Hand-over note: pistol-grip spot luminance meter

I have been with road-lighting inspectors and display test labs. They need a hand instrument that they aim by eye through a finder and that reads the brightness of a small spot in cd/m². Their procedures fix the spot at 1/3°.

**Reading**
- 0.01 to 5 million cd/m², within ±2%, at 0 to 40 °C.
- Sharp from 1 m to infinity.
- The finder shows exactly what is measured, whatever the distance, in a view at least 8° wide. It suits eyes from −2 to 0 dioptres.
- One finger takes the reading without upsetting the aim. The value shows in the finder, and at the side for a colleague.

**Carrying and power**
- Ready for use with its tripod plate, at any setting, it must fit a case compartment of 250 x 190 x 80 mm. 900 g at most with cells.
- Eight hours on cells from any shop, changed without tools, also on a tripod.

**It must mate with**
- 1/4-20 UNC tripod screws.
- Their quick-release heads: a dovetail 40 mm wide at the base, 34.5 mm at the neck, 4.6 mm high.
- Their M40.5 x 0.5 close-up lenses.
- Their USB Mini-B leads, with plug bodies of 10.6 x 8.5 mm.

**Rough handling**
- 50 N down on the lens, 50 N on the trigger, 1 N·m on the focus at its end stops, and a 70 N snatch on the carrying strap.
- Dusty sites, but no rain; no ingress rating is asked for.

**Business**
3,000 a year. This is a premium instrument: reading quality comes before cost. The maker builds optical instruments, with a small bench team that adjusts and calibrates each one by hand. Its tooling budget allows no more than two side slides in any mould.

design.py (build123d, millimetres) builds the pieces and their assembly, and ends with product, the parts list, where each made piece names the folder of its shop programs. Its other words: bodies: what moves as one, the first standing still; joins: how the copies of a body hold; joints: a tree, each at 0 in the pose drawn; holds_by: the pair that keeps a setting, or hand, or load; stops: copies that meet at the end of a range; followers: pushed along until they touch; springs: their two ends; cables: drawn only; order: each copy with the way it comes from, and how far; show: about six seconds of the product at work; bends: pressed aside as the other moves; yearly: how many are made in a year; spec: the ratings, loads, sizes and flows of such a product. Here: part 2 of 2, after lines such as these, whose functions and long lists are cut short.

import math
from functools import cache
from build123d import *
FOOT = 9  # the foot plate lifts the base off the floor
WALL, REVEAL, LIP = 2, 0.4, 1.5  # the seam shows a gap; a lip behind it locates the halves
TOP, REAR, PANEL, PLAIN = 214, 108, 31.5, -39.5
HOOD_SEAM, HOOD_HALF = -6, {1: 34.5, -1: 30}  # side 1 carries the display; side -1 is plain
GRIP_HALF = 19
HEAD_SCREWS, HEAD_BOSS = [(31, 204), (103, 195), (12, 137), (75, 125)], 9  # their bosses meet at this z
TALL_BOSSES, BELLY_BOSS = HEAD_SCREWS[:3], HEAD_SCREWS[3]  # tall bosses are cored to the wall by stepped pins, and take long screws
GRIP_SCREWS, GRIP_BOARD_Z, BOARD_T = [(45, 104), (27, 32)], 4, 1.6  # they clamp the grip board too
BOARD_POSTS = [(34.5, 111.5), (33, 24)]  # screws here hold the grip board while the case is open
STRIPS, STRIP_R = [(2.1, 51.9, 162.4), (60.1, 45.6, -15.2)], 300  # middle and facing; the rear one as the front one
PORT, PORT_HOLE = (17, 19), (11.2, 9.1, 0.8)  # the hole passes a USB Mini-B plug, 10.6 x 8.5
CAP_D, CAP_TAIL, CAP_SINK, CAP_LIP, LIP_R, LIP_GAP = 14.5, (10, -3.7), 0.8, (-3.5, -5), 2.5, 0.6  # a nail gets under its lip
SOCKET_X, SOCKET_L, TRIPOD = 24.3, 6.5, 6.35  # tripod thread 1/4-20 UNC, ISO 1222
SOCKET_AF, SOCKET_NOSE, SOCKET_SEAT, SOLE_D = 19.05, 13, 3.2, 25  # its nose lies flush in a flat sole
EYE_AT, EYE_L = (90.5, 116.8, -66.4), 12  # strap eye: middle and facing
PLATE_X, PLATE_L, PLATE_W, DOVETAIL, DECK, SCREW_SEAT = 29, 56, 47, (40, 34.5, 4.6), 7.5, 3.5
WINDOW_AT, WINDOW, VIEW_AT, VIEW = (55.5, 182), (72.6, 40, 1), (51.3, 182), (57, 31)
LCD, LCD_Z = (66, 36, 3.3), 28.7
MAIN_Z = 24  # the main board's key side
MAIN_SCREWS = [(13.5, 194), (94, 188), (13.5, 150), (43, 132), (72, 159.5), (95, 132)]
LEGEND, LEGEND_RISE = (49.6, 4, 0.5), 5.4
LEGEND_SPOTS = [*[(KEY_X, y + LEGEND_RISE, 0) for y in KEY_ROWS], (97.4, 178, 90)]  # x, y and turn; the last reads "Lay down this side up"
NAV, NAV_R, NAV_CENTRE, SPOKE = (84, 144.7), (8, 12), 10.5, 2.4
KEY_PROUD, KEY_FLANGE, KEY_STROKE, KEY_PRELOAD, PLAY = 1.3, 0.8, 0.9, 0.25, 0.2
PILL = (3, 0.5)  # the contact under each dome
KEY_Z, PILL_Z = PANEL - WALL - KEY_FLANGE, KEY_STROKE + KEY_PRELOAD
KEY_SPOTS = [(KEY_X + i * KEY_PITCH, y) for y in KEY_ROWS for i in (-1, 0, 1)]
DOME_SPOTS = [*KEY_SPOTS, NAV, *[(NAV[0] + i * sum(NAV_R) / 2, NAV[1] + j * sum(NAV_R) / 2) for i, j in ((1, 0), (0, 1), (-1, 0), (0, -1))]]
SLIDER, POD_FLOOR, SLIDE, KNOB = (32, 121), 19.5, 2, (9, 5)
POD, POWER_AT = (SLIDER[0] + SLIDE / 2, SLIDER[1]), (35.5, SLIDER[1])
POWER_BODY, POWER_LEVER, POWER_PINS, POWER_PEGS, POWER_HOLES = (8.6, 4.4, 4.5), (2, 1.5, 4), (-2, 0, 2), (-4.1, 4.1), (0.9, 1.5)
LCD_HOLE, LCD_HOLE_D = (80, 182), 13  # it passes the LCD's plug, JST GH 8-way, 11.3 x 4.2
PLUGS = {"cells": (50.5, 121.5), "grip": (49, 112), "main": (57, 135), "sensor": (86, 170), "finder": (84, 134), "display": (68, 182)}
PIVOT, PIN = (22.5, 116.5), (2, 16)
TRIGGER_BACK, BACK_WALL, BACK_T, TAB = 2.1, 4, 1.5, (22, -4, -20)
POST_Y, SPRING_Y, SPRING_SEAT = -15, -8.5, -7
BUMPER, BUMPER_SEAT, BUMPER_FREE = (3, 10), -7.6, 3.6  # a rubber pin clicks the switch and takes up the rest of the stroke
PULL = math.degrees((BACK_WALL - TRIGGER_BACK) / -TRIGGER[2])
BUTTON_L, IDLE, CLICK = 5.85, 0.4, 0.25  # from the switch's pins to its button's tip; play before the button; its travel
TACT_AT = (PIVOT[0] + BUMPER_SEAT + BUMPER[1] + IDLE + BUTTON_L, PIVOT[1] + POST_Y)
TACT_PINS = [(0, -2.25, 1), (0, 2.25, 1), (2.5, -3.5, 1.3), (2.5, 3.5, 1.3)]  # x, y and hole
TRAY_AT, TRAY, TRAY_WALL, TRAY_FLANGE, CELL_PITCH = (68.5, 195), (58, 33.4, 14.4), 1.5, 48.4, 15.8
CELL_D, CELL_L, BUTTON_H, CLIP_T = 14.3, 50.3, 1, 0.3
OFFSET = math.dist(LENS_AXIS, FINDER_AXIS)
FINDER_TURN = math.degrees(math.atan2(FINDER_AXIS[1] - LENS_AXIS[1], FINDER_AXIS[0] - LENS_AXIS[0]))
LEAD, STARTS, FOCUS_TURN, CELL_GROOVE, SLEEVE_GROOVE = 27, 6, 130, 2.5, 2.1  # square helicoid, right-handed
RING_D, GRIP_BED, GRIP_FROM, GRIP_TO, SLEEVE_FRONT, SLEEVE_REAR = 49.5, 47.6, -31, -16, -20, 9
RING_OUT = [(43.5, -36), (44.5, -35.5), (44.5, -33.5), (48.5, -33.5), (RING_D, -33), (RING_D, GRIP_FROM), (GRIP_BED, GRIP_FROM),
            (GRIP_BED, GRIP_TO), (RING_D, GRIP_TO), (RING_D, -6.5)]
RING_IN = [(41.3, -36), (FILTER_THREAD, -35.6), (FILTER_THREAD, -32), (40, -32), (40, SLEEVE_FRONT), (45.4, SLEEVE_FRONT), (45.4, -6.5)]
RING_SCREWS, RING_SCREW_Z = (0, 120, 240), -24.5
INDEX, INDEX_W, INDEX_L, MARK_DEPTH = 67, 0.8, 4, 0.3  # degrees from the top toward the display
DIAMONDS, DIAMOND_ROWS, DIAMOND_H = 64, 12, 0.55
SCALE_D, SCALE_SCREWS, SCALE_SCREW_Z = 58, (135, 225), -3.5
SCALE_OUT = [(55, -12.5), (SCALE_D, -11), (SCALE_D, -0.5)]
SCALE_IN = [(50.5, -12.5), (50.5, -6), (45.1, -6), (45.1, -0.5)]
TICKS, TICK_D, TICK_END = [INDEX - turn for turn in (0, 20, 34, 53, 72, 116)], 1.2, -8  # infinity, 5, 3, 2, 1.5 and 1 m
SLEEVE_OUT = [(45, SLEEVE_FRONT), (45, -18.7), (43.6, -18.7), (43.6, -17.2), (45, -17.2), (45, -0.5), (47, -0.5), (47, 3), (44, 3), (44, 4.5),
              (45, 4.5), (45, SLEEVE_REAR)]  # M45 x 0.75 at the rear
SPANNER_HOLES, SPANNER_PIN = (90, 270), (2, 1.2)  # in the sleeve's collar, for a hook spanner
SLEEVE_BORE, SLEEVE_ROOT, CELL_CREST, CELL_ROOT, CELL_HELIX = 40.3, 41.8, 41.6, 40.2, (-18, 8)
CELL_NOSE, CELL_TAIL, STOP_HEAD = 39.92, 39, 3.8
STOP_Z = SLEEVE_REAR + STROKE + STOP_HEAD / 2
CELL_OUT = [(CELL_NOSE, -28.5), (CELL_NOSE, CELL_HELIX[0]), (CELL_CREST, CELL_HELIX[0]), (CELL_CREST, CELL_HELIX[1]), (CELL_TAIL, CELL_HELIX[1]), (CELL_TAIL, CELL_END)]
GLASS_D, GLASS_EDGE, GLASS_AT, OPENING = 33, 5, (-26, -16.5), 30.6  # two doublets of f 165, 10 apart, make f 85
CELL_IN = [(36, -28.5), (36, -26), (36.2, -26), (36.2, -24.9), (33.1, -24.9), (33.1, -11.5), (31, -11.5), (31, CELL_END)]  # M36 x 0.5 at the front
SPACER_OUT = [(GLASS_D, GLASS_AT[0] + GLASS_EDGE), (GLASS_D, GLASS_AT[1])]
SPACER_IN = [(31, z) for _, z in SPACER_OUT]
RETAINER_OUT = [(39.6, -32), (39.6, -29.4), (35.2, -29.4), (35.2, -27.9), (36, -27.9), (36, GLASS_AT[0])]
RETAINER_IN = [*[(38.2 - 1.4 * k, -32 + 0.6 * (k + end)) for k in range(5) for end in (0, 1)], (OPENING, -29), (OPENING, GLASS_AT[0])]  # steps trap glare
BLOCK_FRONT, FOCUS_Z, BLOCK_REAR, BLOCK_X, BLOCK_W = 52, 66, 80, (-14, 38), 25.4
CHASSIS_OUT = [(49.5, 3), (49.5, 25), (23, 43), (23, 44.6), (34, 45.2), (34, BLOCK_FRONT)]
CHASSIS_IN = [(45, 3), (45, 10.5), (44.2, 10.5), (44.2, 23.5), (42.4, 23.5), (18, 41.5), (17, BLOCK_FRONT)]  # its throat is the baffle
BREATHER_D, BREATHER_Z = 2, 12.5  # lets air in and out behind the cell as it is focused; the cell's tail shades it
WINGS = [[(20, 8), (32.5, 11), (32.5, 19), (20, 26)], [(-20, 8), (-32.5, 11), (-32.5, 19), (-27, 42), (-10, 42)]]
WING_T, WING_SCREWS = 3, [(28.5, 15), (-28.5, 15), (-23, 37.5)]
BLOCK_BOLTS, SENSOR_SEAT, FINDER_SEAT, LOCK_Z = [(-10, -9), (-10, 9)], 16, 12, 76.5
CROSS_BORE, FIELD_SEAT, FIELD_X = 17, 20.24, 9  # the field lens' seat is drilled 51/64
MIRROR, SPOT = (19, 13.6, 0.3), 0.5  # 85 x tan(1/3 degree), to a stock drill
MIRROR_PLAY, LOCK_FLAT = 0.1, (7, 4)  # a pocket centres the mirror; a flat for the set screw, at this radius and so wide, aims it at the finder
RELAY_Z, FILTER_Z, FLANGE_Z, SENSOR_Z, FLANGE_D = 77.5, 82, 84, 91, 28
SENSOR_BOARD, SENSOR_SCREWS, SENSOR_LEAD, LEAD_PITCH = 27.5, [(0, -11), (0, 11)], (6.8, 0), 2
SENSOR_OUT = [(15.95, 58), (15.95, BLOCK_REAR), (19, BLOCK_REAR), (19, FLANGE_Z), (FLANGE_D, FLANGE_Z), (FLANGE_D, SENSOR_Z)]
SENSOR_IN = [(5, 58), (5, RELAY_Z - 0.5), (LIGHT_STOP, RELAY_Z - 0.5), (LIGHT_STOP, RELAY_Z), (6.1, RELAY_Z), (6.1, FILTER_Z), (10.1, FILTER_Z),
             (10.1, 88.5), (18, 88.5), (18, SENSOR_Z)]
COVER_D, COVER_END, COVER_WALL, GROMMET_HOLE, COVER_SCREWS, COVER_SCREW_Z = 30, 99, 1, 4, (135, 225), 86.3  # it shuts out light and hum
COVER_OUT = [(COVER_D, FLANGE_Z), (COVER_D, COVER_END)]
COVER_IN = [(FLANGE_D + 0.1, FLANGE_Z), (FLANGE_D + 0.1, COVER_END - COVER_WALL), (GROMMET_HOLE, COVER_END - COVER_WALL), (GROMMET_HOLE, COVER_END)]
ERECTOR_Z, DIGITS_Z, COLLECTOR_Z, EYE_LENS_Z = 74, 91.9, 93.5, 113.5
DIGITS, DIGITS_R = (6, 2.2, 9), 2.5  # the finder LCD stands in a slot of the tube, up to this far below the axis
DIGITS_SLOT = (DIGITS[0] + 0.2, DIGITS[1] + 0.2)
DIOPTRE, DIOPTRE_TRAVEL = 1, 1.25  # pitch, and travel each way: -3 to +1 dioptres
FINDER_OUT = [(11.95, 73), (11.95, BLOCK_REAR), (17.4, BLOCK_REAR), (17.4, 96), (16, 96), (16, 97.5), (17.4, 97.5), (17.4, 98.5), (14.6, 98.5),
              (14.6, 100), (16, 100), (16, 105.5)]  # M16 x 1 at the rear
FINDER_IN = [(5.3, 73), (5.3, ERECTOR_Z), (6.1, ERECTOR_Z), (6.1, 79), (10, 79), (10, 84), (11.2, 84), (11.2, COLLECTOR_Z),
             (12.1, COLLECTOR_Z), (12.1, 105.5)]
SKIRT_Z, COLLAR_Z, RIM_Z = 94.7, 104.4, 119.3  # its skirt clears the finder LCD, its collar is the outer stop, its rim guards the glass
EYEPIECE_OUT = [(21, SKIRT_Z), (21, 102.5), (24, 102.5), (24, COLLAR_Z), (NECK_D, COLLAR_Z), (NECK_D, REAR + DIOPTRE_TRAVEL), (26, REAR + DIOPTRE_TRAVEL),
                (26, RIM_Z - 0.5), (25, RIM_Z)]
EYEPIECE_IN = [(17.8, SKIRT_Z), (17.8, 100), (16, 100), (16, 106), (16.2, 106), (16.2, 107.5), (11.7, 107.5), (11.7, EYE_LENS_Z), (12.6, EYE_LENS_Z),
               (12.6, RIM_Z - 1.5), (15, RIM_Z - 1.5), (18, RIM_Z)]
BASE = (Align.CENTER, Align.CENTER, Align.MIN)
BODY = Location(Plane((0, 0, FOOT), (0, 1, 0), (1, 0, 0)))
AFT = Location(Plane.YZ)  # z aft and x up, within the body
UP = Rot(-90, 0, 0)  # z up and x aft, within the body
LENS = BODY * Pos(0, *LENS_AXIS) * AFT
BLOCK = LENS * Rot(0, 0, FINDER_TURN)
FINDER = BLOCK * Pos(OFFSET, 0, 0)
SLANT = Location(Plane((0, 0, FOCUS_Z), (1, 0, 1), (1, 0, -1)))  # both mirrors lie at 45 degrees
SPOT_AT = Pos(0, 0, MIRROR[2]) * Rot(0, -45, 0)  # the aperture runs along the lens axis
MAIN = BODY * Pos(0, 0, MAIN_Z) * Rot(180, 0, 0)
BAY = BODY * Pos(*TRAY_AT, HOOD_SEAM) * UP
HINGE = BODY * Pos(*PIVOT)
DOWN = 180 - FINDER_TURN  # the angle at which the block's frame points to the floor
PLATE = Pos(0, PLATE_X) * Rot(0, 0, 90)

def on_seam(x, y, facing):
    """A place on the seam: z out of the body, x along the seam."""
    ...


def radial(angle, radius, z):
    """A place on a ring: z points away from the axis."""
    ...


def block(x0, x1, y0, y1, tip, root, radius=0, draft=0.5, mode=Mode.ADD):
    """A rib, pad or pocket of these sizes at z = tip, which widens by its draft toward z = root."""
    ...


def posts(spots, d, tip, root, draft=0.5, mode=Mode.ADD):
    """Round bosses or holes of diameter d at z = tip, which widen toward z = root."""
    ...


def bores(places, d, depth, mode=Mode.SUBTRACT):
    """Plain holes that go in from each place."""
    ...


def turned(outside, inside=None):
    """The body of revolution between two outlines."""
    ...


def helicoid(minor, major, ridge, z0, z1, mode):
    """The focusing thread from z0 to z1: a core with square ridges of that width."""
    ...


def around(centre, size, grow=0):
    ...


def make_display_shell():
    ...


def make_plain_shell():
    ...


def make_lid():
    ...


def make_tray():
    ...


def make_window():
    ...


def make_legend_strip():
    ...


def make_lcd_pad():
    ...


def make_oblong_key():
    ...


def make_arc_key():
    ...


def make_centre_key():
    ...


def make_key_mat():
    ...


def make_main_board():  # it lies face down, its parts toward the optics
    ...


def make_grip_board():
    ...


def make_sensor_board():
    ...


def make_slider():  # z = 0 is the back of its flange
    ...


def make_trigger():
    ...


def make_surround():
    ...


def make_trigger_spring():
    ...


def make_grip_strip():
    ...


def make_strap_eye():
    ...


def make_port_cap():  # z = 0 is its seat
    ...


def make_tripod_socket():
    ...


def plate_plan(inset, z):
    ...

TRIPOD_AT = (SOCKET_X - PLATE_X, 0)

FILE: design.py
def make_foot_plate():
    wide, narrow, high = DOVETAIL
    with BuildPart() as plate:
        with BuildSketch(Plane.XZ):
            Polygon((-wide / 2, 0), (wide / 2, 0), (wide / 2, 0.8), (narrow / 2, high), (-narrow / 2, high), (-wide / 2, 0.8))
        extrude(amount=30, both=True)
        block(*around((0, 0), (wide + 2, 37)), 0, high, draft=2, mode=Mode.INTERSECT)
        extrude(plate_plan(0, high), 1.4, (0, 0, 1), taper=2)
        extrude(plate.faces().sort_by(Axis.Z)[-1], DECK + 0.5 - high - 1.4, taper=17)
        fillet(plate.faces().sort_by(Axis.Z)[-1].edges(), 1)
        extrude(plate_plan(2.4, DECK), 1, (0, 0, 1), mode=Mode.SUBTRACT)
        block(*around((0, 0), (narrow - 4.5, 32)), DECK - 2.2, 0, radius=3, draft=2, mode=Mode.SUBTRACT)
        posts([TRIPOD_AT], 13, SCREW_SEAT, DECK - 1, draft=2)
        posts([TRIPOD_AT], SOCKET_NOSE - 0.2, FOOT, DECK - 0.5, draft=2)  # the screw draws the socket onto this boss, not onto the shells
        posts([TRIPOD_AT], TRIPOD + 0.25, FOOT + 0.5, SCREW_SEAT - 0.5, mode=Mode.SUBTRACT)
    return plate.part

def make_foot_pad():
    high = FOOT - DECK + 0.25  # the grip squeezes its ribs
    with BuildPart() as pad:
        extrude(plate_plan(2.6, 0), high, (0, 0, 1))
        with BuildSketch(Plane.XY.offset(high)):
            with GridLocations(2, 0, 23, 1):
                Rectangle(1, PLATE_W)
            add(plate_plan(4, 0), mode=Mode.INTERSECT)
        extrude(amount=-0.4, mode=Mode.SUBTRACT)
        bores([Pos(*TRIPOD_AT, high)], SOCKET_NOSE + 0.5, high)
    return pad.part


# ---- Objective
def make_focus_ring():
    with BuildPart() as ring:
        turned(RING_OUT, RING_IN)
        bores([radial(angle, RING_D / 2, RING_SCREW_Z) for angle in RING_SCREWS], 2, 6)
        with Locations(radial(INDEX, RING_D / 2, GRIP_TO + INDEX_L / 2 - 0.5)):
            Box(INDEX_L + 1, INDEX_W, 2 * MARK_DEPTH, mode=Mode.SUBTRACT)
    return ring.part


def make_focus_grip():
    """A rubber band with rows of four-sided studs."""
    def corner(i, k, rise=0):
        angle, radius = math.pi * i / DIAMONDS, RING_D / 2 + 0.1 + rise
        return radius * math.cos(angle), radius * math.sin(angle), GRIP_FROM + (GRIP_TO - GRIP_FROM) * k / DIAMOND_ROWS

    facets = [[corner(i, k) for i in range(1, 2 * DIAMONDS, 2)] for k in (0, DIAMOND_ROWS)]
    for k in range(DIAMOND_ROWS + 1):
        for i in range(k % 2, 2 * DIAMONDS, 2):
            rim = [corner(i + a, k + b) for a, b in ((1, 0), (0, 1), (-1, 0), (0, -1)) if 0 <= k + b <= DIAMOND_ROWS]
            facets += [[rim[j - 1], rim[j], corner(i, k, DIAMOND_H)] for j in range(4)] if len(rim) == 4 else [rim]
    with BuildPart() as grip:
        add(Solid(Shell([Face(Wire.make_polygon(facet)) for facet in facets])))
        bores([Pos(0, 0, GRIP_TO + 1)], GRIP_BED - 1, 20)  # stretched on by 2%: drawn with its moulded bore and its fitted outside
    return grip.part


def make_scale_ring():
    with BuildPart() as ring:
        turned(SCALE_OUT, SCALE_IN)
        bores([radial(angle, SCALE_D / 2, SCALE_SCREW_Z) for angle in SCALE_SCREWS], 2, 8)
        bores([Rot(0, 0, angle) * Pos((SCALE_D + TICK_D) / 2 - MARK_DEPTH, 0, TICK_END) for angle in TICKS], TICK_D, 5)
    return ring.part


SPANNER = [radial(angle, SLEEVE_OUT[6][0] / 2, (SLEEVE_OUT[6][1] + SLEEVE_OUT[7][1]) / 2) for angle in SPANNER_HOLES]


def make_sleeve():
    with BuildPart() as sleeve:
        turned(SLEEVE_OUT)
        helicoid(SLEEVE_BORE, SLEEVE_ROOT, SLEEVE_GROOVE, SLEEVE_FRONT - 1, SLEEVE_REAR + 1, Mode.SUBTRACT)
        bores(SPANNER, *SPANNER_PIN)
    return sleeve.part


def make_lens_cell():
    with BuildPart() as cell:
        turned(CELL_OUT[:2])
        turned(CELL_OUT[-2:])
        helicoid(CELL_ROOT, CELL_CREST, LEAD / STARTS - CELL_GROOVE, *CELL_HELIX, Mode.ADD)
        with BuildPart(mode=Mode.SUBTRACT):
            turned(CELL_IN)
        bores([radial(0, CELL_TAIL / 2, STOP_Z)], 2, 5)
    return cell.part


def make_spacer():
    with BuildPart() as spacer:
        turned(SPACER_OUT, SPACER_IN)
    return spacer.part


def make_retainer():
    with BuildPart() as retainer:
        turned(RETAINER_OUT, RETAINER_IN)
    return retainer.part


# ---- Chassis, measuring path and finder
def chassis_body(outside, inside):
    with BuildPart() as chassis:
        with BuildSketch(Plane.XZ) as wings:
            for wing in WINGS:
                Polygon(*wing[::1 if wing[0][0] > 0 else -1])
            fillet(wings.vertices(), 3)
        extrude(amount=WING_T / 2, both=True, taper=3)
        turned(outside)
        with BuildPart(mode=Mode.SUBTRACT):
            turned(inside)
    return chassis.part


BREATHER = radial(270, CHASSIS_OUT[0][0] / 2, BREATHER_Z)  # on the plain side, away from the backlight


def make_chassis():
    with BuildPart() as chassis:
        add(chassis_body(CHASSIS_OUT, CHASSIS_IN))
        bores([Pos(x, WING_T / 2, z) * UP for x, z in WING_SCREWS], 3.3, WING_T)
        bores([Rot(0, 0, FINDER_TURN) * Pos(x, y, BLOCK_FRONT) for x, y in BLOCK_BOLTS], 3, 8)
        bores([BREATHER], BREATHER_D, 4)
    return chassis.part


def make_mirror_block():
    with BuildPart() as part:
        with Locations((BLOCK_X[0], 0, BLOCK_FRONT)):
            Box(BLOCK_X[1] - BLOCK_X[0], BLOCK_W, BLOCK_REAR - BLOCK_FRONT, align=(Align.MIN, Align.CENTER, Align.MIN))
        split(bisect_by=Plane(Pos(OFFSET, 0) * SLANT), keep=Keep.BOTTOM)  # the fold mirror's seat
        deep = BLOCK_REAR - BLOCK_FRONT
        bores([Pos(0, 0, BLOCK_REAR)], SENSOR_SEAT, deep)
        bores([Pos(OFFSET, 0, BLOCK_REAR)], FINDER_SEAT, deep)
        bores([radial(0, BLOCK_X[1], FOCUS_Z)], CROSS_BORE, BLOCK_X[1])
        bores([radial(0, BLOCK_X[1], FOCUS_Z)], FIELD_SEAT, BLOCK_X[1] - FIELD_X)
        bores([Pos(x, y, BLOCK_REAR) for x, y in BLOCK_BOLTS], 3.4, deep)
        bores([Pos(x, BLOCK_W / 2, LOCK_Z) * UP for x in (0, OFFSET)], 3, BLOCK_W / 2)
    return part.part


def mirror_blank():  # z = 0 is its back
    with BuildPart() as blank:
        with BuildSketch():
            SlotOverall(*MIRROR[:2])
        extrude(amount=MIRROR[2])
    return blank.part


def make_aperture_mirror():
    with BuildPart() as mirror_plate:
        add(mirror_blank())
        bores([SPOT_AT * Pos(0, 0, 1)], SPOT, 2)
    return mirror_plate.part

def make_sensor_tube():
    with BuildPart() as tube:
        turned(SENSOR_OUT, SENSOR_IN)
        split(bisect_by=Plane(SLANT), keep=Keep.BOTTOM)
        with BuildSketch(Plane(SLANT)):
            SlotOverall(MIRROR[0] + 2 * MIRROR_PLAY, MIRROR[1] + 2 * MIRROR_PLAY)
        extrude(amount=-MIRROR[2], mode=Mode.SUBTRACT)
        with Locations((0, LOCK_FLAT[0] + 1, LOCK_Z)):
            Box(SENSOR_SEAT, 2, LOCK_FLAT[1], mode=Mode.SUBTRACT)
        bores([Pos(x, y, SENSOR_Z) for x, y in SENSOR_SCREWS], 2, SENSOR_Z - FLANGE_Z)
        bores([radial(angle, FLANGE_D / 2, COVER_SCREW_Z) for angle in COVER_SCREWS], 2, 4.8)
    return tube.part


def make_sensor_cover():
    with BuildPart() as cover:
        turned(COVER_OUT, COVER_IN)
        bores([radial(angle, COVER_D / 2, COVER_SCREW_Z) for angle in COVER_SCREWS], 2.2, 2)
    return cover.part


def make_finder_tube():
    with BuildPart() as tube:
        turned(FINDER_OUT, FINDER_IN)
        with BuildSketch(Plane(radial(DOWN, 0, DIGITS_Z))):
            SlotOverall(*DIGITS_SLOT, rotation=90)
        extrude(amount=10, mode=Mode.SUBTRACT)
    return tube.part


def make_eyepiece():
    with BuildPart() as eyepiece:
        turned(EYEPIECE_OUT, EYEPIECE_IN)
    return eyepiece.part


# ---- Bought parts
def make_lens(d, edge, front, rear, land):
    """Its rim runs from z = 0 to edge, its faces bulge by front and rear; a cemented pair is drawn as one glass"""
    with BuildPart() as lens:
        with BuildSketch(Plane.XZ):
            with BuildLine():
                Polyline((d / 2 - land, 0), (d / 2, 0), (d / 2, edge), (d / 2 - land, edge))
                for z, bulge in ((0, -front), (edge, rear)):
                    if bulge:
                        TangentArc((0, z + bulge), (d / 2 - land, z), tangent=(1, 0))
                    else:
                        Line((0, z), (d / 2 - land, z))
                Line((0, -front), (0, edge + rear))
            make_face()
        revolve(axis=Axis.Z)
    return lens.part


def make_rod(d, length):
    with BuildPart() as rod:
        Cylinder(d / 2, length, align=BASE)
    return rod.part


def make_slab(length, width, thickness):
    with BuildPart() as slab:
        Box(length, width, thickness, align=BASE)
    return slab.part


def make_screw(d, length, head, high, pointed=False):
    with BuildPart() as screw:
        tip = [(0.2 * d, -length), (d, 0.8 * d - length)] if pointed else [(d, -length)]
        turned([*tip, (d, 0), (head, 0), (head, 0.6 * high), (0.85 * head, high)] if head else [*tip, (d, 0)])
        with BuildSketch(Plane.XY.offset(high)):
            RegularPolygon(0.26 * (head or d), 6)
        extrude(amount=-0.55 * (high or d), mode=Mode.SUBTRACT)
    return screw.part


def make_o_ring(bore, cord):
    with BuildPart() as ring:
        Torus((bore + cord) / 2, cord / 2)
    return ring.part


def make_grommet():  # z = 0 is the cover's outer face
    with BuildPart() as grommet:
        low, high = -COVER_WALL - 1.2, 1.2
        turned([(6.5, low), (6.5, -COVER_WALL), (GROMMET_HOLE, -COVER_WALL), (GROMMET_HOLE, 0), (6.5, 0), (6.5, high)], [(2.5, low), (2.5, high)])
    return grommet.part


def make_finder_lcd():
    with BuildPart() as lcd:
        with BuildSketch():
            SlotOverall(*DIGITS[:2], rotation=90)
        extrude(amount=DIGITS[2])
    return lcd.part


def make_cell():
    with BuildPart() as cell:
        turned([(CELL_D, 0), (CELL_D, CELL_L - 1.2), (5.1, CELL_L - 1.2), (5.1, CELL_L)])
    return cell.part


def make_contact(reach, base, tip):
    """A clip over the tray's end wall, with a button or a conical spring; z points at the cell, x up."""
    rim = TRAY[2] - TRAY_WALL - CELL_D / 2
    with BuildPart() as contact:
        with BuildSketch(Plane.XZ):
            Polygon((-4.5, 0), (rim, 0), (rim, -TRAY_WALL), (-3, -TRAY_WALL), (-3, -TRAY_WALL - CLIP_T), (rim + CLIP_T, -TRAY_WALL - CLIP_T),
                    (rim + CLIP_T, CLIP_T), (-4.5, CLIP_T))
        extrude(amount=4, both=True)
        turned([(base, CLIP_T), (tip, reach)], [(base - 1, CLIP_T), (tip - 1, reach - CLIP_T), (0, reach - CLIP_T), (0, reach)])
    return contact.part


def make_power_switch():
    length, width, high = POWER_BODY
    with BuildPart() as body:
        with Locations((0, 0, high / 2)):
            Box(length - 0.4, width - 0.4, high)  # base
            with Locations((0, 0, 0.4)):
                Box(length, width, high - 0.8)  # steel frame folded round it
            with Locations((0, 0, high / 2)):
                Box(POWER_LEVER[0] + SLIDE + 0.2, POWER_LEVER[1] + 0.2, 2, mode=Mode.SUBTRACT)
        with Locations(*[(x, 0, -1.2) for x in POWER_PINS]):
            Box(0.6, 0.4, 4)
        with Locations(*[(x, 0, -1) for x in POWER_PEGS]):
            Box(0.3, 1.1, 4)
    return body.part


def make_power_lever():  # at the front end of its travel
    with BuildPart() as lever:
        with Locations((-SLIDE / 2, 0, POWER_BODY[2] - 0.95)):
            Box(*POWER_LEVER[:2], POWER_LEVER[2] + 0.95, align=BASE)
    return lever.part


def make_trigger_switch():  # x and y from its pins, z from the grip's middle
    with BuildPart() as body:
        with Locations((-2.6, 0, GRIP_BOARD_Z)):
            Box(3.5, 7.4, 7, align=(Align.MIN, Align.CENTER, Align.MAX))
            with Locations((3.5, -3.5), (3.5, 3.5)):
                Box(2.2, 0.4, 4, align=(Align.MIN, Align.CENTER, Align.MAX))
        bores([Pos(-2.6 + 1 + CLICK, 0) * AFT], 3.7, 2)
        bores([Pos(x, y, GRIP_BOARD_Z + 3) for x, y, _ in TACT_PINS], 0.6, 4, Mode.ADD)
    return body.part


def point(frame, x=0, y=0, z=0):
    return [round(v, 3) for v in (frame * Pos(x, y, z)).position]


def way(frame, x=0, y=0, z=0):
    return [round(v, 4) for v in (frame * Pos(x, y, z)).position - frame.position]


END = TRAY[0] / 2 - TRAY_WALL - 0.06
ENDS = [BAY * Pos(-side * END, row * CELL_PITCH / 2, TRAY_WALL + CELL_D / 2) * Rot(0, 0, 90 + 90 * side) * Rot(0, -90, 0)
        for row, side in ((1, 1), (-1, -1), (1, -1), (-1, 1))]  # two for the cells' plus ends, two for their minus ends
CLICK_AT, POWER = BODY * Pos(*TACT_AT), BODY * Pos(*POWER_AT, GRIP_BOARD_Z + BOARD_T)
STOP = LENS * radial(0, CELL_TAIL / 2, STOP_Z)
FINDER_LCD, GROMMET = FINDER * radial(DOWN, DIGITS_R, DIGITS_Z), BLOCK * Pos(0, 0, COVER_END)
COVER_SETS = [BLOCK * radial(angle, COVER_D / 2, COVER_SCREW_Z) for angle in COVER_SCREWS]
BOARD_SEATS = [*[(x, y, MAIN_Z - BOARD_T) for x, y in MAIN_SCREWS], *[(x, y, GRIP_BOARD_Z) for x, y in BOARD_POSTS]]
SHORT_SEATS = [*[(x, y, GRIP_BOARD_Z - WALL) for x, y in GRIP_SCREWS], (*BELLY_BOSS, HEAD_BOSS - WALL)]
RING_SETS = [LENS * radial(angle, CELL_NOSE / 2 + 3, RING_SCREW_Z) for angle in RING_SCREWS]
SCALE_SETS = [LENS * radial(angle, SLEEVE_OUT[0][0] / 2 + 6, SCALE_SCREW_Z) for angle in SCALE_SCREWS]

if __name__ == "__main__":
    doublet, cell, strip = make_lens(GLASS_D, GLASS_EDGE, 1.2, 0.35, 1.3), make_cell(), make_grip_strip()
    oblong_key, arc_key, legend = make_oblong_key(), make_arc_key(), make_legend_strip()
    plus, minus = make_contact(BUTTON_H, 5, 3.6), make_contact(2 * END - BUTTON_H - CELL_L + 0.3, 7.5, 4.5)
    grip_screw, head_screw, chassis_screw = [make_screw(2.9, length, 5.5, 2.4, True) for length in (13, 19, 25)]
    board_screw, pill = make_screw(2.2, 6.5, 4.2, 1.8, True), make_rod(*PILL)
    block_bolt, sensor_screw, cover_screw = make_screw(3, 35, 5.5, 3), make_screw(2, 6, 4, 1.6), make_screw(2, 4, 4, 1.6)
    ring_set, scale_set, tube_set = make_screw(2, 3, 0, 0), make_screw(2, 6, 0, 0), make_screw(3, 4, 0, 0)
    assembly = Compound(children=[
        BODY * make_display_shell(),  # Display shell-1
        BODY * make_plain_shell(),  # Plain shell-1
        *[BODY * Pos(*spot, HEAD_BOSS - WALL) * Rot(180, 0, 0) * head_screw for spot in TALL_BOSSES],  # Head screw
        *[BODY * Pos(*seat) * Rot(180, 0, 0) * grip_screw for seat in SHORT_SEATS],  # Grip screw
        BODY * make_lid(),  # Battery lid-1
        BAY * make_tray(),  # Battery tray-1
        *[place * plus for place in ENDS[:2]],  # Plus contact
        *[place * minus for place in ENDS[2:]],  # Minus contact
        *[place * Pos(0, 0, BUTTON_H + CELL_L) * Rot(180, 0, 0) * cell for place in ENDS[:2]],  # AA cell
        BODY * Pos(*WINDOW_AT, PANEL - WINDOW[2]) * make_window(),  # Window-1
        *[BODY * Pos(x, y, PANEL - LEGEND[2]) * Rot(0, 0, turn) * legend for x, y, turn in LEGEND_SPOTS],  # Legend strip
        BODY * Pos(*VIEW_AT, LCD_Z - LCD[2]) * make_slab(*LCD),  # LCD-1
        BODY * Pos(*VIEW_AT, MAIN_Z) * make_lcd_pad(),  # LCD pad-1
        *[BODY * Pos(*spot, KEY_Z) * oblong_key for spot in KEY_SPOTS],  # Oblong key
        BODY * Pos(*NAV, KEY_Z) * make_centre_key(),  # Centre key-1
        *[BODY * Pos(*NAV, KEY_Z) * Rot(0, 0, 90 * k) * arc_key for k in range(4)],  # Arc key
        BODY * Pos(0, 0, MAIN_Z) * make_key_mat(),  # Key mat-1
        *[BODY * Pos(*spot, MAIN_Z + PILL_Z) * pill for spot in DOME_SPOTS],  # Key pill
        MAIN * make_main_board(),  # Main board-1
        *[BODY * Pos(*seat) * Rot(180, 0, 0) * board_screw for seat in BOARD_SEATS],  # Board screw
        BODY * Pos(0, 0, GRIP_BOARD_Z) * make_grip_board(),  # Grip board-1
        POWER * make_power_switch(),  # Power switch-1
        POWER * make_power_lever(),  # Power switch lever-1
        BODY * Pos(*SLIDER, POD_FLOOR - WALL - 1.4) * make_slider(),  # Slider-1
        CLICK_AT * make_trigger_switch(),  # Trigger switch-1
        CLICK_AT * Pos(-BUTTON_L, 0) * AFT * make_rod(3.5, BUTTON_L - 1.6),  # Trigger switch button-1
        HINGE * make_surround(),  # Trigger surround-1
        HINGE * make_trigger(),  # Trigger-1
        HINGE * Pos(BUMPER_SEAT, POST_Y) * AFT * make_rod(*BUMPER),  # Trigger bumper-1
        HINGE * Pos(0, 0, -PIN[1] / 2) * make_rod(*PIN),  # Trigger pin-1
        HINGE * Pos(SPRING_SEAT, SPRING_Y) * AFT * make_trigger_spring(),  # Trigger spring-1
        *[BODY * on_seam(*place) * strip for place in STRIPS],  # Grip strip
        BODY * on_seam(*EYE_AT) * make_strap_eye(),  # Strap eye-1
        BODY * Pos(*PORT, GRIP_HALF - CAP_SINK) * make_port_cap(),  # Port cap-1
        BODY * Pos(SOCKET_X, 0) * UP * Rot(0, 0, 90) * make_tripod_socket(),  # Tripod socket-1
        PLATE * make_foot_plate(),  # Foot plate-1
        PLATE * Pos(0, 0, DECK) * make_foot_pad(),  # Foot pad-1
        PLATE * Pos(*TRIPOD_AT, SCREW_SEAT) * Rot(180, 0, 0) * make_screw(TRIPOD, 11, 13, 3),  # Tripod screw-1
        LENS * make_chassis(),  # Chassis-1
        *[LENS * Pos(x, WING_T / 2, z) * UP * chassis_screw for x, z in WING_SCREWS],  # Chassis screw
        LENS * make_sleeve(),  # Helicoid sleeve-1
        LENS * Pos(0, 0, (SLEEVE_OUT[1][1] + SLEEVE_OUT[4][1]) / 2) * make_o_ring(43.5, 1),  # Focus drag ring-1
        LENS * make_scale_ring(),  # Scale ring-1
        *[place * scale_set for place in SCALE_SETS],  # Scale set screw
        LENS * make_lens_cell(),  # Lens cell-1
        STOP * make_screw(2, 4, STOP_HEAD, 2),  # Stop screw-1
        *[LENS * Pos(0, 0, z) * doublet for z in GLASS_AT],  # Objective doublet
        LENS * make_spacer(),  # Lens spacer-1
        LENS * make_retainer(),  # Lens retainer-1
        LENS * make_focus_ring(),  # Focus ring-1
        *[place * ring_set for place in RING_SETS],  # Ring set screw
        LENS * make_focus_grip(),  # Focus grip-1
        BLOCK * make_mirror_block(),  # Mirror block-1
        *[BLOCK * Pos(x, y, BLOCK_REAR) * block_bolt for x, y in BLOCK_BOLTS],  # Block screw
        *[BLOCK * Pos(x, y + 4, LOCK_Z) * UP * tube_set for x, y in ((0, LOCK_FLAT[0]), (OFFSET, FINDER_OUT[0][0] / 2))],  # Tube set screw
        BLOCK * make_sensor_tube(),  # Sensor tube-1
        BLOCK * SLANT * Pos(0, 0, -MIRROR[2]) * make_aperture_mirror(),  # Aperture mirror-1
        BLOCK * Pos(0, 0, RELAY_Z) * make_lens(6, 1.5, 0, 0.96, 0.1),  # Relay lens-1
        BLOCK * Pos(0, 0, FILTER_Z) * make_rod(10, 5.5),  # Eye-response filter-1
        BLOCK * Pos(0, 0, SENSOR_Z) * make_sensor_board(),  # Sensor board-1
        *[BLOCK * Pos(x, y, SENSOR_Z + BOARD_T) * sensor_screw for x, y in SENSOR_SCREWS],  # Sensor screw
        BLOCK * make_sensor_cover(),  # Sensor cover-1
        *[place * cover_screw for place in COVER_SETS],  # Cover screw
        GROMMET * make_grommet(),  # Lead grommet-1
        BLOCK * radial(0, FIELD_X, FOCUS_Z) * make_lens(20, 1.6, 0, 3.65, 0.1),  # Field lens-1
        FINDER * SLANT * make_slab(32, 24, 2),  # Fold mirror-1
        FINDER * make_finder_tube(),  # Finder tube-1
        FINDER * Pos(0, 0, ERECTOR_Z) * make_lens(6, 2.9, 0.7, 0.1, 0.4),  # Erecting lens-1
        FINDER_LCD * make_finder_lcd(),  # Finder LCD-1
        FINDER * Pos(0, 0, COLLECTOR_Z) * make_lens(12, 1.5, 0, 1.92, 0.1),  # Collector lens-1
        FINDER * Pos(0, 0, (FINDER_OUT[3][1] + FINDER_OUT[6][1]) / 2) * make_o_ring(16, 1),  # Eyepiece drag ring-1
        FINDER * make_eyepiece(),  # Eyepiece-1
        FINDER * Pos(0, 0, EYE_LENS_Z) * make_lens(12.5, 3.9, 0.2, 1.6, 0.5),  # Eye lens-1
    ])


# ---- The product
def copies(name, count):
    return [f"{name}-{k + 1}" for k in range(count)]


def made(name, material, finish, **more):
    return {name: {"folder": name.lower().replace(" ", "_"), "material": material, "finish": finish, **more}}


def bought(name, what, material=None, finish=None, **more):
    return {name: {"bought": what, **({"material": material, "finish": finish} if material else {}), **more}}


def thread(male, d, pitch, start, end):
    return [{"male": male, "d": d, "pitch": pitch, "from": [0, 0, start], "to": [0, 0, end]}]


def put(names, toward=None, travel=20, **more):
    return {"put": [names] if isinstance(names, str) else names, **({"from": toward, "travel": travel} if toward else {}), **more}


def cable(d, finish, *stations):
    """Each station: a frame, a point in it and the way in which the cable runs there."""
    return {"d": d, "finish": finish, "through": [["frame", point(frame, *at), way(frame, *along)] for frame, at, along in stations]}


def harness(cores, d, *stations):
    """Plus, ground and signal wires side by side; each station also has the step from one wire to the next."""
    colours = ["red plastic", "black plastic", *["grey plastic"] * (cores - 2)]
    return [cable(d, colour, *[(frame, Vector(at) + Vector(step) * (k - (cores - 1) / 2), along) for frame, at, along, step in stations])
            for k, colour in enumerate(colours)]


GREY, BLACK, RUBBER, ANODISED, ALUMINIUM = "#3b3f3e plastic", "#232628 plastic", "#26292c rubber", "#1b1d1f anodised", "aluminium 6061-T6"
FORE, BACK, SIDE, OTHER, ABOVE, BELOW = [0, -1, 0], [0, 1, 0], [1, 0, 0], [-1, 0, 0], [0, 0, 1], [0, 0, -1]
KEYS = [*copies("Oblong key", 6), "Centre key-1", *copies("Arc key", 4)]
PILLS, DIOPTRE_TURN = copies("Key pill", len(KEYS)), 360 * DIOPTRE_TRAVEL / DIOPTRE
KEY_JOINTS = [name.lower().replace("-", " ") for name in KEYS]
POWER_SWITCH, TRIGGER_SWITCH = "slide switch SPDT, 8.6 x 4.4, 2 mm travel, lever 4", "tactile switch 6 x 6, right angle, through-hole, 1.6 N"

GRIP_TOP, MAIN_TOP, PLUG_PITCH = GRIP_BOARD_Z + BOARD_T, MAIN_Z - BOARD_T, 1.25
TAG = (-2, 0, -TRAY_WALL - CLIP_T)  # where a lead is soldered to its contact

product = {
    "name": "Spot luminance meter",
    "yearly": 3000,
    "pieces": {
        **made("Display shell", "PC-ABS", GREY), **made("Plain shell", "PC-ABS", GREY), **made("Battery lid", "PC-ABS", GREY),
        **made("Battery tray", "PC-ABS", BLACK), **made("Window", "acrylic", "clear"), **made("Legend strip", "acrylic", BLACK),
        **made("LCD pad", "foam", "black foam"), **made("Key mat", "silicone", "grey rubber"),
        **made("Oblong key", "PC-ABS", BLACK), **made("Centre key", "PC-ABS", BLACK), **made("Arc key", "PC-ABS", BLACK),
        **made("Main board", "FR4", "green plastic"), **made("Grip board", "FR4", "green plastic"), **made("Sensor board", "FR4", "green plastic"),
        **made("Slider", "PC-ABS", BLACK), **made("Trigger", "PC-ABS", BLACK), **made("Trigger surround", "PC-ABS", BLACK),
        **made("Trigger spring", "stainless steel 304", "stainless steel"), **made("Strap eye", "PC-ABS", BLACK),
        **made("Grip strip", "rubber EPDM", RUBBER), **made("Port cap", "rubber EPDM", RUBBER), **made("Focus grip", "rubber EPDM", RUBBER),
        **made("Tripod socket", "brass C360", "brass"), **made("Foot plate", "PA6-GF30", BLACK), **made("Foot pad", "rubber EPDM", RUBBER),
        **made("Chassis", "aluminium A380", "black paint", threads=thread(False, 45, 0.75, 3, SLEEVE_REAR)),
        **made("Helicoid sleeve", "brass C360", "#1b1d1f blackened", threads=thread(True, 45, 0.75, 4.5, SLEEVE_REAR)),
        **made("Lens cell", ALUMINIUM, ANODISED, threads=thread(False, 36, 0.5, -28.5, GLASS_AT[0])),
        **made("Lens retainer", ALUMINIUM, ANODISED, threads=thread(True, 36, 0.5, RETAINER_OUT[4][1], GLASS_AT[0])),
        **made("Lens spacer", ALUMINIUM, ANODISED), **made("Focus ring", ALUMINIUM, ANODISED), **made("Scale ring", ALUMINIUM, ANODISED),
        **made("Mirror block", ALUMINIUM, ANODISED), **made("Sensor tube", ALUMINIUM, ANODISED), **made("Sensor cover", ALUMINIUM, ANODISED),
        **made("Aperture mirror", "stainless steel 304", "chrome"),
        **made("Finder tube", ALUMINIUM, ANODISED, threads=thread(True, 16, DIOPTRE, FINDER_OUT[-2][1], FINDER_OUT[-1][1])),
        **made("Eyepiece", ALUMINIUM, ANODISED, threads=thread(False, 16, DIOPTRE, EYEPIECE_IN[2][1], EYEPIECE_IN[3][1])),
        **bought("Objective doublet", "cemented achromat 33 mm, f 165 mm, coated", "glass", "#1a2220 glass", grams=15),
        **bought("Relay lens", "singlet lens 6 mm, plano-convex, f 10 mm, glass", "glass", "clear glass", grams=0.2),
        **bought("Erecting lens", "cemented achromat 6 mm, f 12 mm, coated", "glass", "clear glass", grams=0.3),
        **bought("Field lens", "singlet lens 20 mm, plano-convex, f 30 mm, glass", "glass", "clear glass", grams=2.8),
        **bought("Collector lens", "singlet lens 12 mm, plano-convex, f 20 mm, glass", "glass", "clear glass", grams=0.7),
        **bought("Eye lens", "cemented achromat 12.5 mm, f 25 mm, coated", "glass", "clear glass", grams=1.5),
        **bought("Eye-response filter", "photopic filter, four cemented glasses, 10 x 5.5", "glass", "green glass", grams=1.2),
        **bought("Fold mirror", "front-surface mirror 32 x 24 x 2", "glass", "chrome", grams=3.8),
        **bought("LCD", "graphic LCD 128 x 64, SPI, amber LED backlight, 3.3 V 0.1 W", "glass", "#b59a7c plastic", grams=16),
        **bought("Finder LCD", "viewfinder LCD, 4 digits at its tip, I2C, lit, 3.3 V 0.02 W", "glass", "black plastic", grams=0.3),
        **bought("Key pill", "conductive carbon-silicone pill 3 x 0.5", "silicone", "black rubber", grams=0.005),
        **bought("Power switch", POWER_SWITCH, "zinc steel", "zinc steel", grams=0.37),
        **bought("Power switch lever", POWER_SWITCH, "pom", "black plastic", grams=0.04),
        **bought("Trigger switch", TRIGGER_SWITCH, "pa6", "black plastic", grams=0.4),
        **bought("Trigger switch button", TRIGGER_SWITCH, "pom", "grey plastic", grams=0.05),
        **bought("Plus contact", "AA battery button contact, clip-on, solder tag", "spring steel", "nickel", grams=0.5, flexible=True),
        **bought("Minus contact", "AA battery spring contact, clip-on, solder tag, 8 high free, 2.5 pressed flat", "spring steel", "nickel", grams=0.7, flexible=True),
        **bought("Tripod screw", "camera screw 1/4-20 UNC x 11", "stainless steel", "stainless steel", grams=5, threads=thread(True, TRIPOD, 1.27, 0, -11)),
        **bought("Lead grommet", "rubber grommet for a 4 mm hole, 4 x 2.5, 1 mm panel", "rubber", RUBBER, grams=0.1, flexible=True),
        **bought("Trigger bumper", "rubber round cord 3 mm, NBR 70, 10 long", "rubber", RUBBER, grams=0.09),
        **bought("AA cell", "CELL AA"), **bought("Trigger pin", "ISO2338 2x16"),
        # Both drag rings are squeezed 10%; they and their threads run in silicone damping grease: focus 0.05 N m, dioptre 0.01
        **bought("Focus drag ring", "O-ring 43.5 x 1, NBR 50 Shore, greased", "rubber", RUBBER, grams=0.14),
        **bought("Eyepiece drag ring", "O-ring 16 x 1, NBR 50 Shore, greased", "rubber", RUBBER, grams=0.05),
        **bought("Head screw", "TAPPING 2.9x19"), **bought("Grip screw", "TAPPING 2.9x13"), **bought("Chassis screw", "TAPPING 2.9x25"),
        **bought("Board screw", "TAPPING 2.2x6.5"), **bought("Block screw", "ISO4762 M3x35"), **bought("Sensor screw", "ISO7045 M2x6"),
        **bought("Stop screw", "ISO4762 M2x4"), **bought("Ring set screw", "ISO4026 M2x3"), **bought("Scale set screw", "ISO4026 M2x6"),
        **bought("Tube set screw", "ISO4026 M3x4"), **bought("Cover screw", "ISO7045 M2x4")},
    "bodies": {
        "frame": ["Display shell-1"],
        "objective": ["Lens cell-1", "Stop screw-1", *copies("Objective doublet", 2), "Lens spacer-1", "Lens retainer-1", "Focus ring-1",
                      *copies("Ring set screw", 3), "Focus grip-1"],
        "eyepiece": ["Eyepiece-1", "Eye lens-1"], "trigger": ["Trigger-1", "Trigger bumper-1"], "button": ["Trigger switch button-1"],
        "slider": ["Slider-1", "Power switch lever-1"], **{joint: [name] for joint, name in zip(KEY_JOINTS, KEYS)}},
    "joins": [
        *[[name, "Display shell-1", "glue"] for name in ("Window-1", *copies("Legend strip", 3))],  # by adhesive tape
        *[[name, "Battery tray-1", "clamp"] for name in (*copies("Plus contact", 2), *copies("Minus contact", 2))],
        *[[name, "Sensor tube-1", "glue"] for name in ("Aperture mirror-1", "Relay lens-1", "Eye-response filter-1")],
        *[[name, "Finder tube-1", "glue"] for name in ("Erecting lens-1", "Finder LCD-1", "Collector lens-1")],
        *[[name, "Grip board-1", "solder"] for name in ("Power switch-1", "Trigger switch-1")],
        *[[name, "Mirror block-1", "glue"] for name in ("Field lens-1", "Fold mirror-1")],
        *[["Key mat-1", name, "overmould"] for name in PILLS],
        ["Eye lens-1", "Eyepiece-1", "glue"], ["Focus grip-1", "Focus ring-1", "press"], ["Trigger bumper-1", "Trigger-1", "glue"],
        *[["Battery lid-1", name, "snap"] for name in ("Display shell-1", "Plain shell-1")], ["Port cap-1", "Display shell-1", "snap"],
        ["Lead grommet-1", "Sensor cover-1", "snap"],  # black silicone fills it round the wires
        ["Foot pad-1", "Foot plate-1", "glue"], ["LCD pad-1", "LCD-1", "glue"],
        # Thread-locking compound holds the sleeve against the focus stop; it also locks the retainer and the optics' small screws
        ["Helicoid sleeve-1", "Chassis-1", "glue"]],
    "joints": [
        {"name": "focus", "type": "screw", "on": "frame", "moves": "objective", "at": point(LENS), "axis": FORE, "pitch": LEAD,
         "range": [0, FOCUS_TURN], "holds_by": ["Focus drag ring-1", "Focus ring-1"]},
        {"name": "dioptre", "type": "screw", "on": "frame", "moves": "eyepiece", "at": point(FINDER, z=FINDER_OUT[-1][1]), "axis": BACK, "pitch": DIOPTRE,
         "range": [-DIOPTRE_TURN, DIOPTRE_TURN], "holds_by": ["Eyepiece drag ring-1", "Eyepiece-1"]},
        {"name": "trigger", "type": "hinge", "on": "frame", "moves": "trigger", "at": point(HINGE), "axis": SIDE, "range": [0, round(PULL, 2)]},
        {"name": "click", "type": "slide", "on": "frame", "moves": "button", "at": point(CLICK_AT), "axis": BACK, "range": [0, CLICK]},
        {"name": "power", "type": "slide", "on": "frame", "moves": "slider", "at": point(BODY, *SLIDER, POD_FLOOR), "axis": BACK, "range": [0, SLIDE],
         "holds_by": ["Power switch lever-1", "Power switch-1"]},
        *[{"name": joint, "type": "slide", "on": "frame", "moves": joint, "at": point(BODY, *spot, PANEL), "axis": OTHER, "range": [0, KEY_STROKE]}
          for joint, spot in zip(KEY_JOINTS, DOME_SPOTS)]],
    "stops": [
        {"joint": "focus", "at": 0, "between": ["Focus ring-1", "Helicoid sleeve-1"]},
        {"joint": "focus", "at": FOCUS_TURN, "between": ["Stop screw-1", "Helicoid sleeve-1"]},
        *[{"joint": "dioptre", "at": end, "between": ["Eyepiece-1", "Display shell-1"]} for end in (-DIOPTRE_TURN, DIOPTRE_TURN)],
        *[{"joint": "trigger", "at": end, "between": ["Trigger-1", "Trigger surround-1"]} for end in (0, round(PULL, 2))]],
    "followers": [{"joint": "click", "between": ["Trigger switch button-1", "Trigger bumper-1"], "toward": -1}],
    "bends": [["Trigger bumper-1", "Trigger switch button-1"], *[["Key mat-1", name] for name in KEYS]],
    "springs": [{"copy": "Trigger spring-1", "from": ["trigger", point(HINGE, SPRING_SEAT, SPRING_Y)], "to": ["frame", point(HINGE, BACK_WALL, SPRING_Y)]}],
    "cables": [
        cable(1, "black plastic", (ENDS[1], TAG, (-1, 0, -0.3)), (BODY, (98.6, 197, HOOD_SEAM), (0, 0, 1)), (ENDS[2], TAG, (1, 0, 0.3))),
        *[cable(1, colour, (end, TAG, (-1, 0, -0.5)), (BODY, (37.5 + k, 196 - k, 9), (0, -0.4, 1)), (BODY, (44 + 2 * k, 170, 14), (0.1, -1, 0)),
                (BODY, (49 + 2 * k, 130, 15), (0, -1, 0)), (BODY, (PLUGS["cells"][0] - 1 + 2 * k, PLUGS["cells"][1], GRIP_TOP), (0, 0, -1)))
          for k, colour, end in ((0, "red plastic", ENDS[0]), (1, "black plastic", ENDS[3]))],
        *harness(6, 0.8, (BODY, (*PLUGS["grip"], GRIP_TOP), (0, 0, 1), (PLUG_PITCH, 0, 0)), (BODY, (56, 123, 12), (0.2, 1, 0), (0, 0, 0.8)),
                 (BODY, (*PLUGS["main"], MAIN_TOP), (0, 0, 1), (-PLUG_PITCH, 0, 0))),
        # The sensor's and the finder's leads lie in loops, so that they are plugged with the halves side by side
        *harness(5, 0.8, (BLOCK, (*SENSOR_LEAD, SENSOR_Z + BOARD_T), (0, 0, 1), (0, -LEAD_PITCH, 0)), (GROMMET, (0, 0, -2.2), (0, 0, 1), (0, -0.4, 0)),
                 (GROMMET, (0, 0, 1.2), (0, 0, 1), (0, -0.4, 0)), (BODY, (104.5, 178, 0), (0, 0.3, 1), (0, 0.8, 0)),
                 (BODY, (92, 186, 11), (-1, 0.2, 0), (0, 0.8, 0)), (BODY, (62, 188, 11), (-1, 0, 0), (0, 0.8, 0)),
                 (BODY, (54, 178, 11), (0, -1, 0), (-0.8, 0, 0)), (BODY, (72, 169, 13), (1, 0, 0), (0, -0.8, 0)),
                 (BODY, (*PLUGS["sensor"], MAIN_TOP), (0, 0, 1), (PLUG_PITCH, 0, 0))),
        *harness(4, 0.8, (FINDER_LCD, (0, 0, DIGITS[2]), (0, 0, 1), (0, 0.9, 0)), (BODY, (80, 132, -4), (-1, 0, 0), (0, 0, -0.8)),
                 (BODY, (50, 134, -4), (-1, 0, 0), (0, 0, -0.8)), (BODY, (42, 136, 2), (0, 0, 1), (-0.8, 0, 0)),
                 (BODY, (68, 133, 8), (1, 0, 0), (0, 0, 0.8)), (BODY, (*PLUGS["finder"], MAIN_TOP), (0, 0, 1), (-PLUG_PITCH, 0, 0))),
        *harness(8, 0.6, (BODY, (*LCD_HOLE, LCD_Z - LCD[2]), (0, 0, -1), (0, 0.6, 0)), (BODY, (LCD_HOLE[0] - 6, LCD_HOLE[1], 16), (-1, 0, 0), (0, 0.9, 0)),
                 (BODY, (*PLUGS["display"], MAIN_TOP), (0, 0, 1), (0, PLUG_PITCH, 0)))],
    "order": [
        {"group": "objective", "steps": [
            put("Lens cell-1"), *[put(name, FORE, 25) for name in ("Objective doublet-2", "Lens spacer-1", "Objective doublet-1", "Lens retainer-1")],
            put("Helicoid sleeve-1", BACK, 45, lead=LEAD, at=point(LENS)), put("Stop screw-1", way(STOP, z=1), 8),
            put("Scale ring-1", FORE, 35), put("Focus drag ring-1", FORE, 16),
            *[put(name, way(place, z=1), 8) for name, place in zip(copies("Scale set screw", 2), SCALE_SETS)], put("Focus ring-1", FORE, 30),
            *[put(name, way(place, z=1), 8) for name, place in zip(copies("Ring set screw", 3), RING_SETS)], put("Focus grip-1", FORE, 25)]},
        {"group": "cover", "steps": [put("Sensor cover-1"), put("Lead grommet-1", BACK, 5)]},  # the lead is threaded through, then soldered
        {"group": "sensor", "steps": [
            put("Sensor tube-1"), put("Aperture mirror-1", way(BLOCK * SLANT, z=1), 10), put("Relay lens-1", BACK), put("Eye-response filter-1", BACK),
            put("Sensor board-1", BACK), put(copies("Sensor screw", 2), BACK), put("@cover", BACK),
            *[put(name, way(place, z=1), 8) for name, place in zip(copies("Cover screw", 2), COVER_SETS)]]},
        {"group": "eyepiece", "steps": [put("Eyepiece-1"), put("Eye lens-1", BACK)]},
        {"group": "finder", "steps": [
            put("Finder tube-1"), put("Erecting lens-1", BACK, 35), put("Finder LCD-1", way(FINDER_LCD, z=1), 10), put("Collector lens-1", BACK),
            put("Eyepiece drag ring-1", BACK), put("@eyepiece", BACK)]},
        {"group": "optics", "steps": [
            put("Chassis-1"), put("@objective", FORE, 25), put("Mirror block-1", BACK), put(copies("Block screw", 2), BACK, 40),
            put("Field lens-1", way(BLOCK, x=1), 32), put("Fold mirror-1", way(FINDER * SLANT, z=1), 6),
            put("@sensor", BACK, 30), put("@finder", BACK), put(copies("Tube set screw", 2), way(BLOCK, y=1), 10)]},
        {"group": "plain half", "steps": [put("Plain shell-1"), put("@optics", SIDE, 60), put(copies("Chassis screw", 3), SIDE, 40)]},
        {"group": "trigger", "steps": [put("Trigger-1"), put("Trigger bumper-1", BACK)]},
        {"group": "trigger unit", "steps": [put("Trigger surround-1"), put("Trigger spring-1", FORE), put("@trigger", FORE), put("Trigger pin-1", SIDE)]},
        {"group": "grip board", "steps": [
            put("Grip board-1"), put(["Power switch-1", "Power switch lever-1"], SIDE, 8), put(["Trigger switch-1", "Trigger switch button-1"], OTHER, 8)]},
        {"group": "controls", "steps": [put("@grip board"), put("@trigger unit", FORE, 8)]},
        {"group": "tray", "steps": [put("Battery tray-1"), put([*copies("Plus contact", 2), *copies("Minus contact", 2)], ABOVE)]},
        {"group": "foot", "steps": [put("Foot plate-1"), put("Foot pad-1", ABOVE, 5)]},
        {"group": "keypad", "steps": [put(PILLS), put("Key mat-1", SIDE, 8)]},
        put("Display shell-1"), put("Port cap-1", SIDE, 14),  # its tether is wetted and drawn through from inside, while the shell is empty
        put(KEYS, OTHER, 40), put("@keypad", OTHER, 40), put("LCD-1", OTHER, 40), put("LCD pad-1", OTHER, 40),
        put("Main board-1", OTHER, 40), put(copies("Board screw", 6), OTHER, 40), put("Slider-1", OTHER, 35), put("@controls", OTHER, 30),
        put(["Board screw-7", "Board screw-8"], OTHER), put("@tray", OTHER, 35),
        put([*copies("Grip strip", 2), "Strap eye-1", "Tripod socket-1"], OTHER), put("@plain half", OTHER, 50),
        put([*copies("Head screw", 3), *copies("Grip screw", 3)], OTHER, 68),
        put(["Window-1", *copies("Legend strip", 3)], SIDE, 14), put(copies("AA cell", 2), ABOVE, 25), put("Battery lid-1", BACK, 90),
        put("@foot", BELOW, 10), put("Tripod screw-1", BELOW)],
    "show": [
        {"move": {"power": SLIDE}, "seconds": 0.6}, {"light": True, "seconds": 0.4}, {"move": {"dioptre": 180}, "seconds": 0.7},
        {"move": {"focus": FOCUS_TURN}, "seconds": 1.4}, {"move": {"focus": 53}, "seconds": 0.9},
        {"move": {"trigger": round(PULL, 2)}, "seconds": 0.5}, {"move": {"trigger": 0}, "seconds": 0.5},
        {"move": {"oblong key 1": KEY_STROKE}, "seconds": 0.4}, {"move": {"oblong key 1": 0}, "seconds": 0.4}],
    # It stands on its plate on a level bench only, and tips at 5 degrees; in use a hand or a tripod head holds it
    "spec": {"size": [73, RIM_Z - RING_OUT[0][1], TOP + FOOT], "volts": 3, "watts": 0.35, "mates": [["Tripod socket-1", "1/4-20"]],
             "work": [{"drive": "trigger", "by": "finger", "out": "click", "travel": CLICK, "newtons": 1.6}],
             "loads": [{"joint": "trigger", "newtons": 50}, {"joint": "focus", "newton_metres": 1}, {"on": "Focus ring-1", "newtons": 50, "way": BELOW},
                       {"on": "Strap eye-1", "newtons": 70, "way": way(BODY * on_seam(*EYE_AT), z=1)}]}}
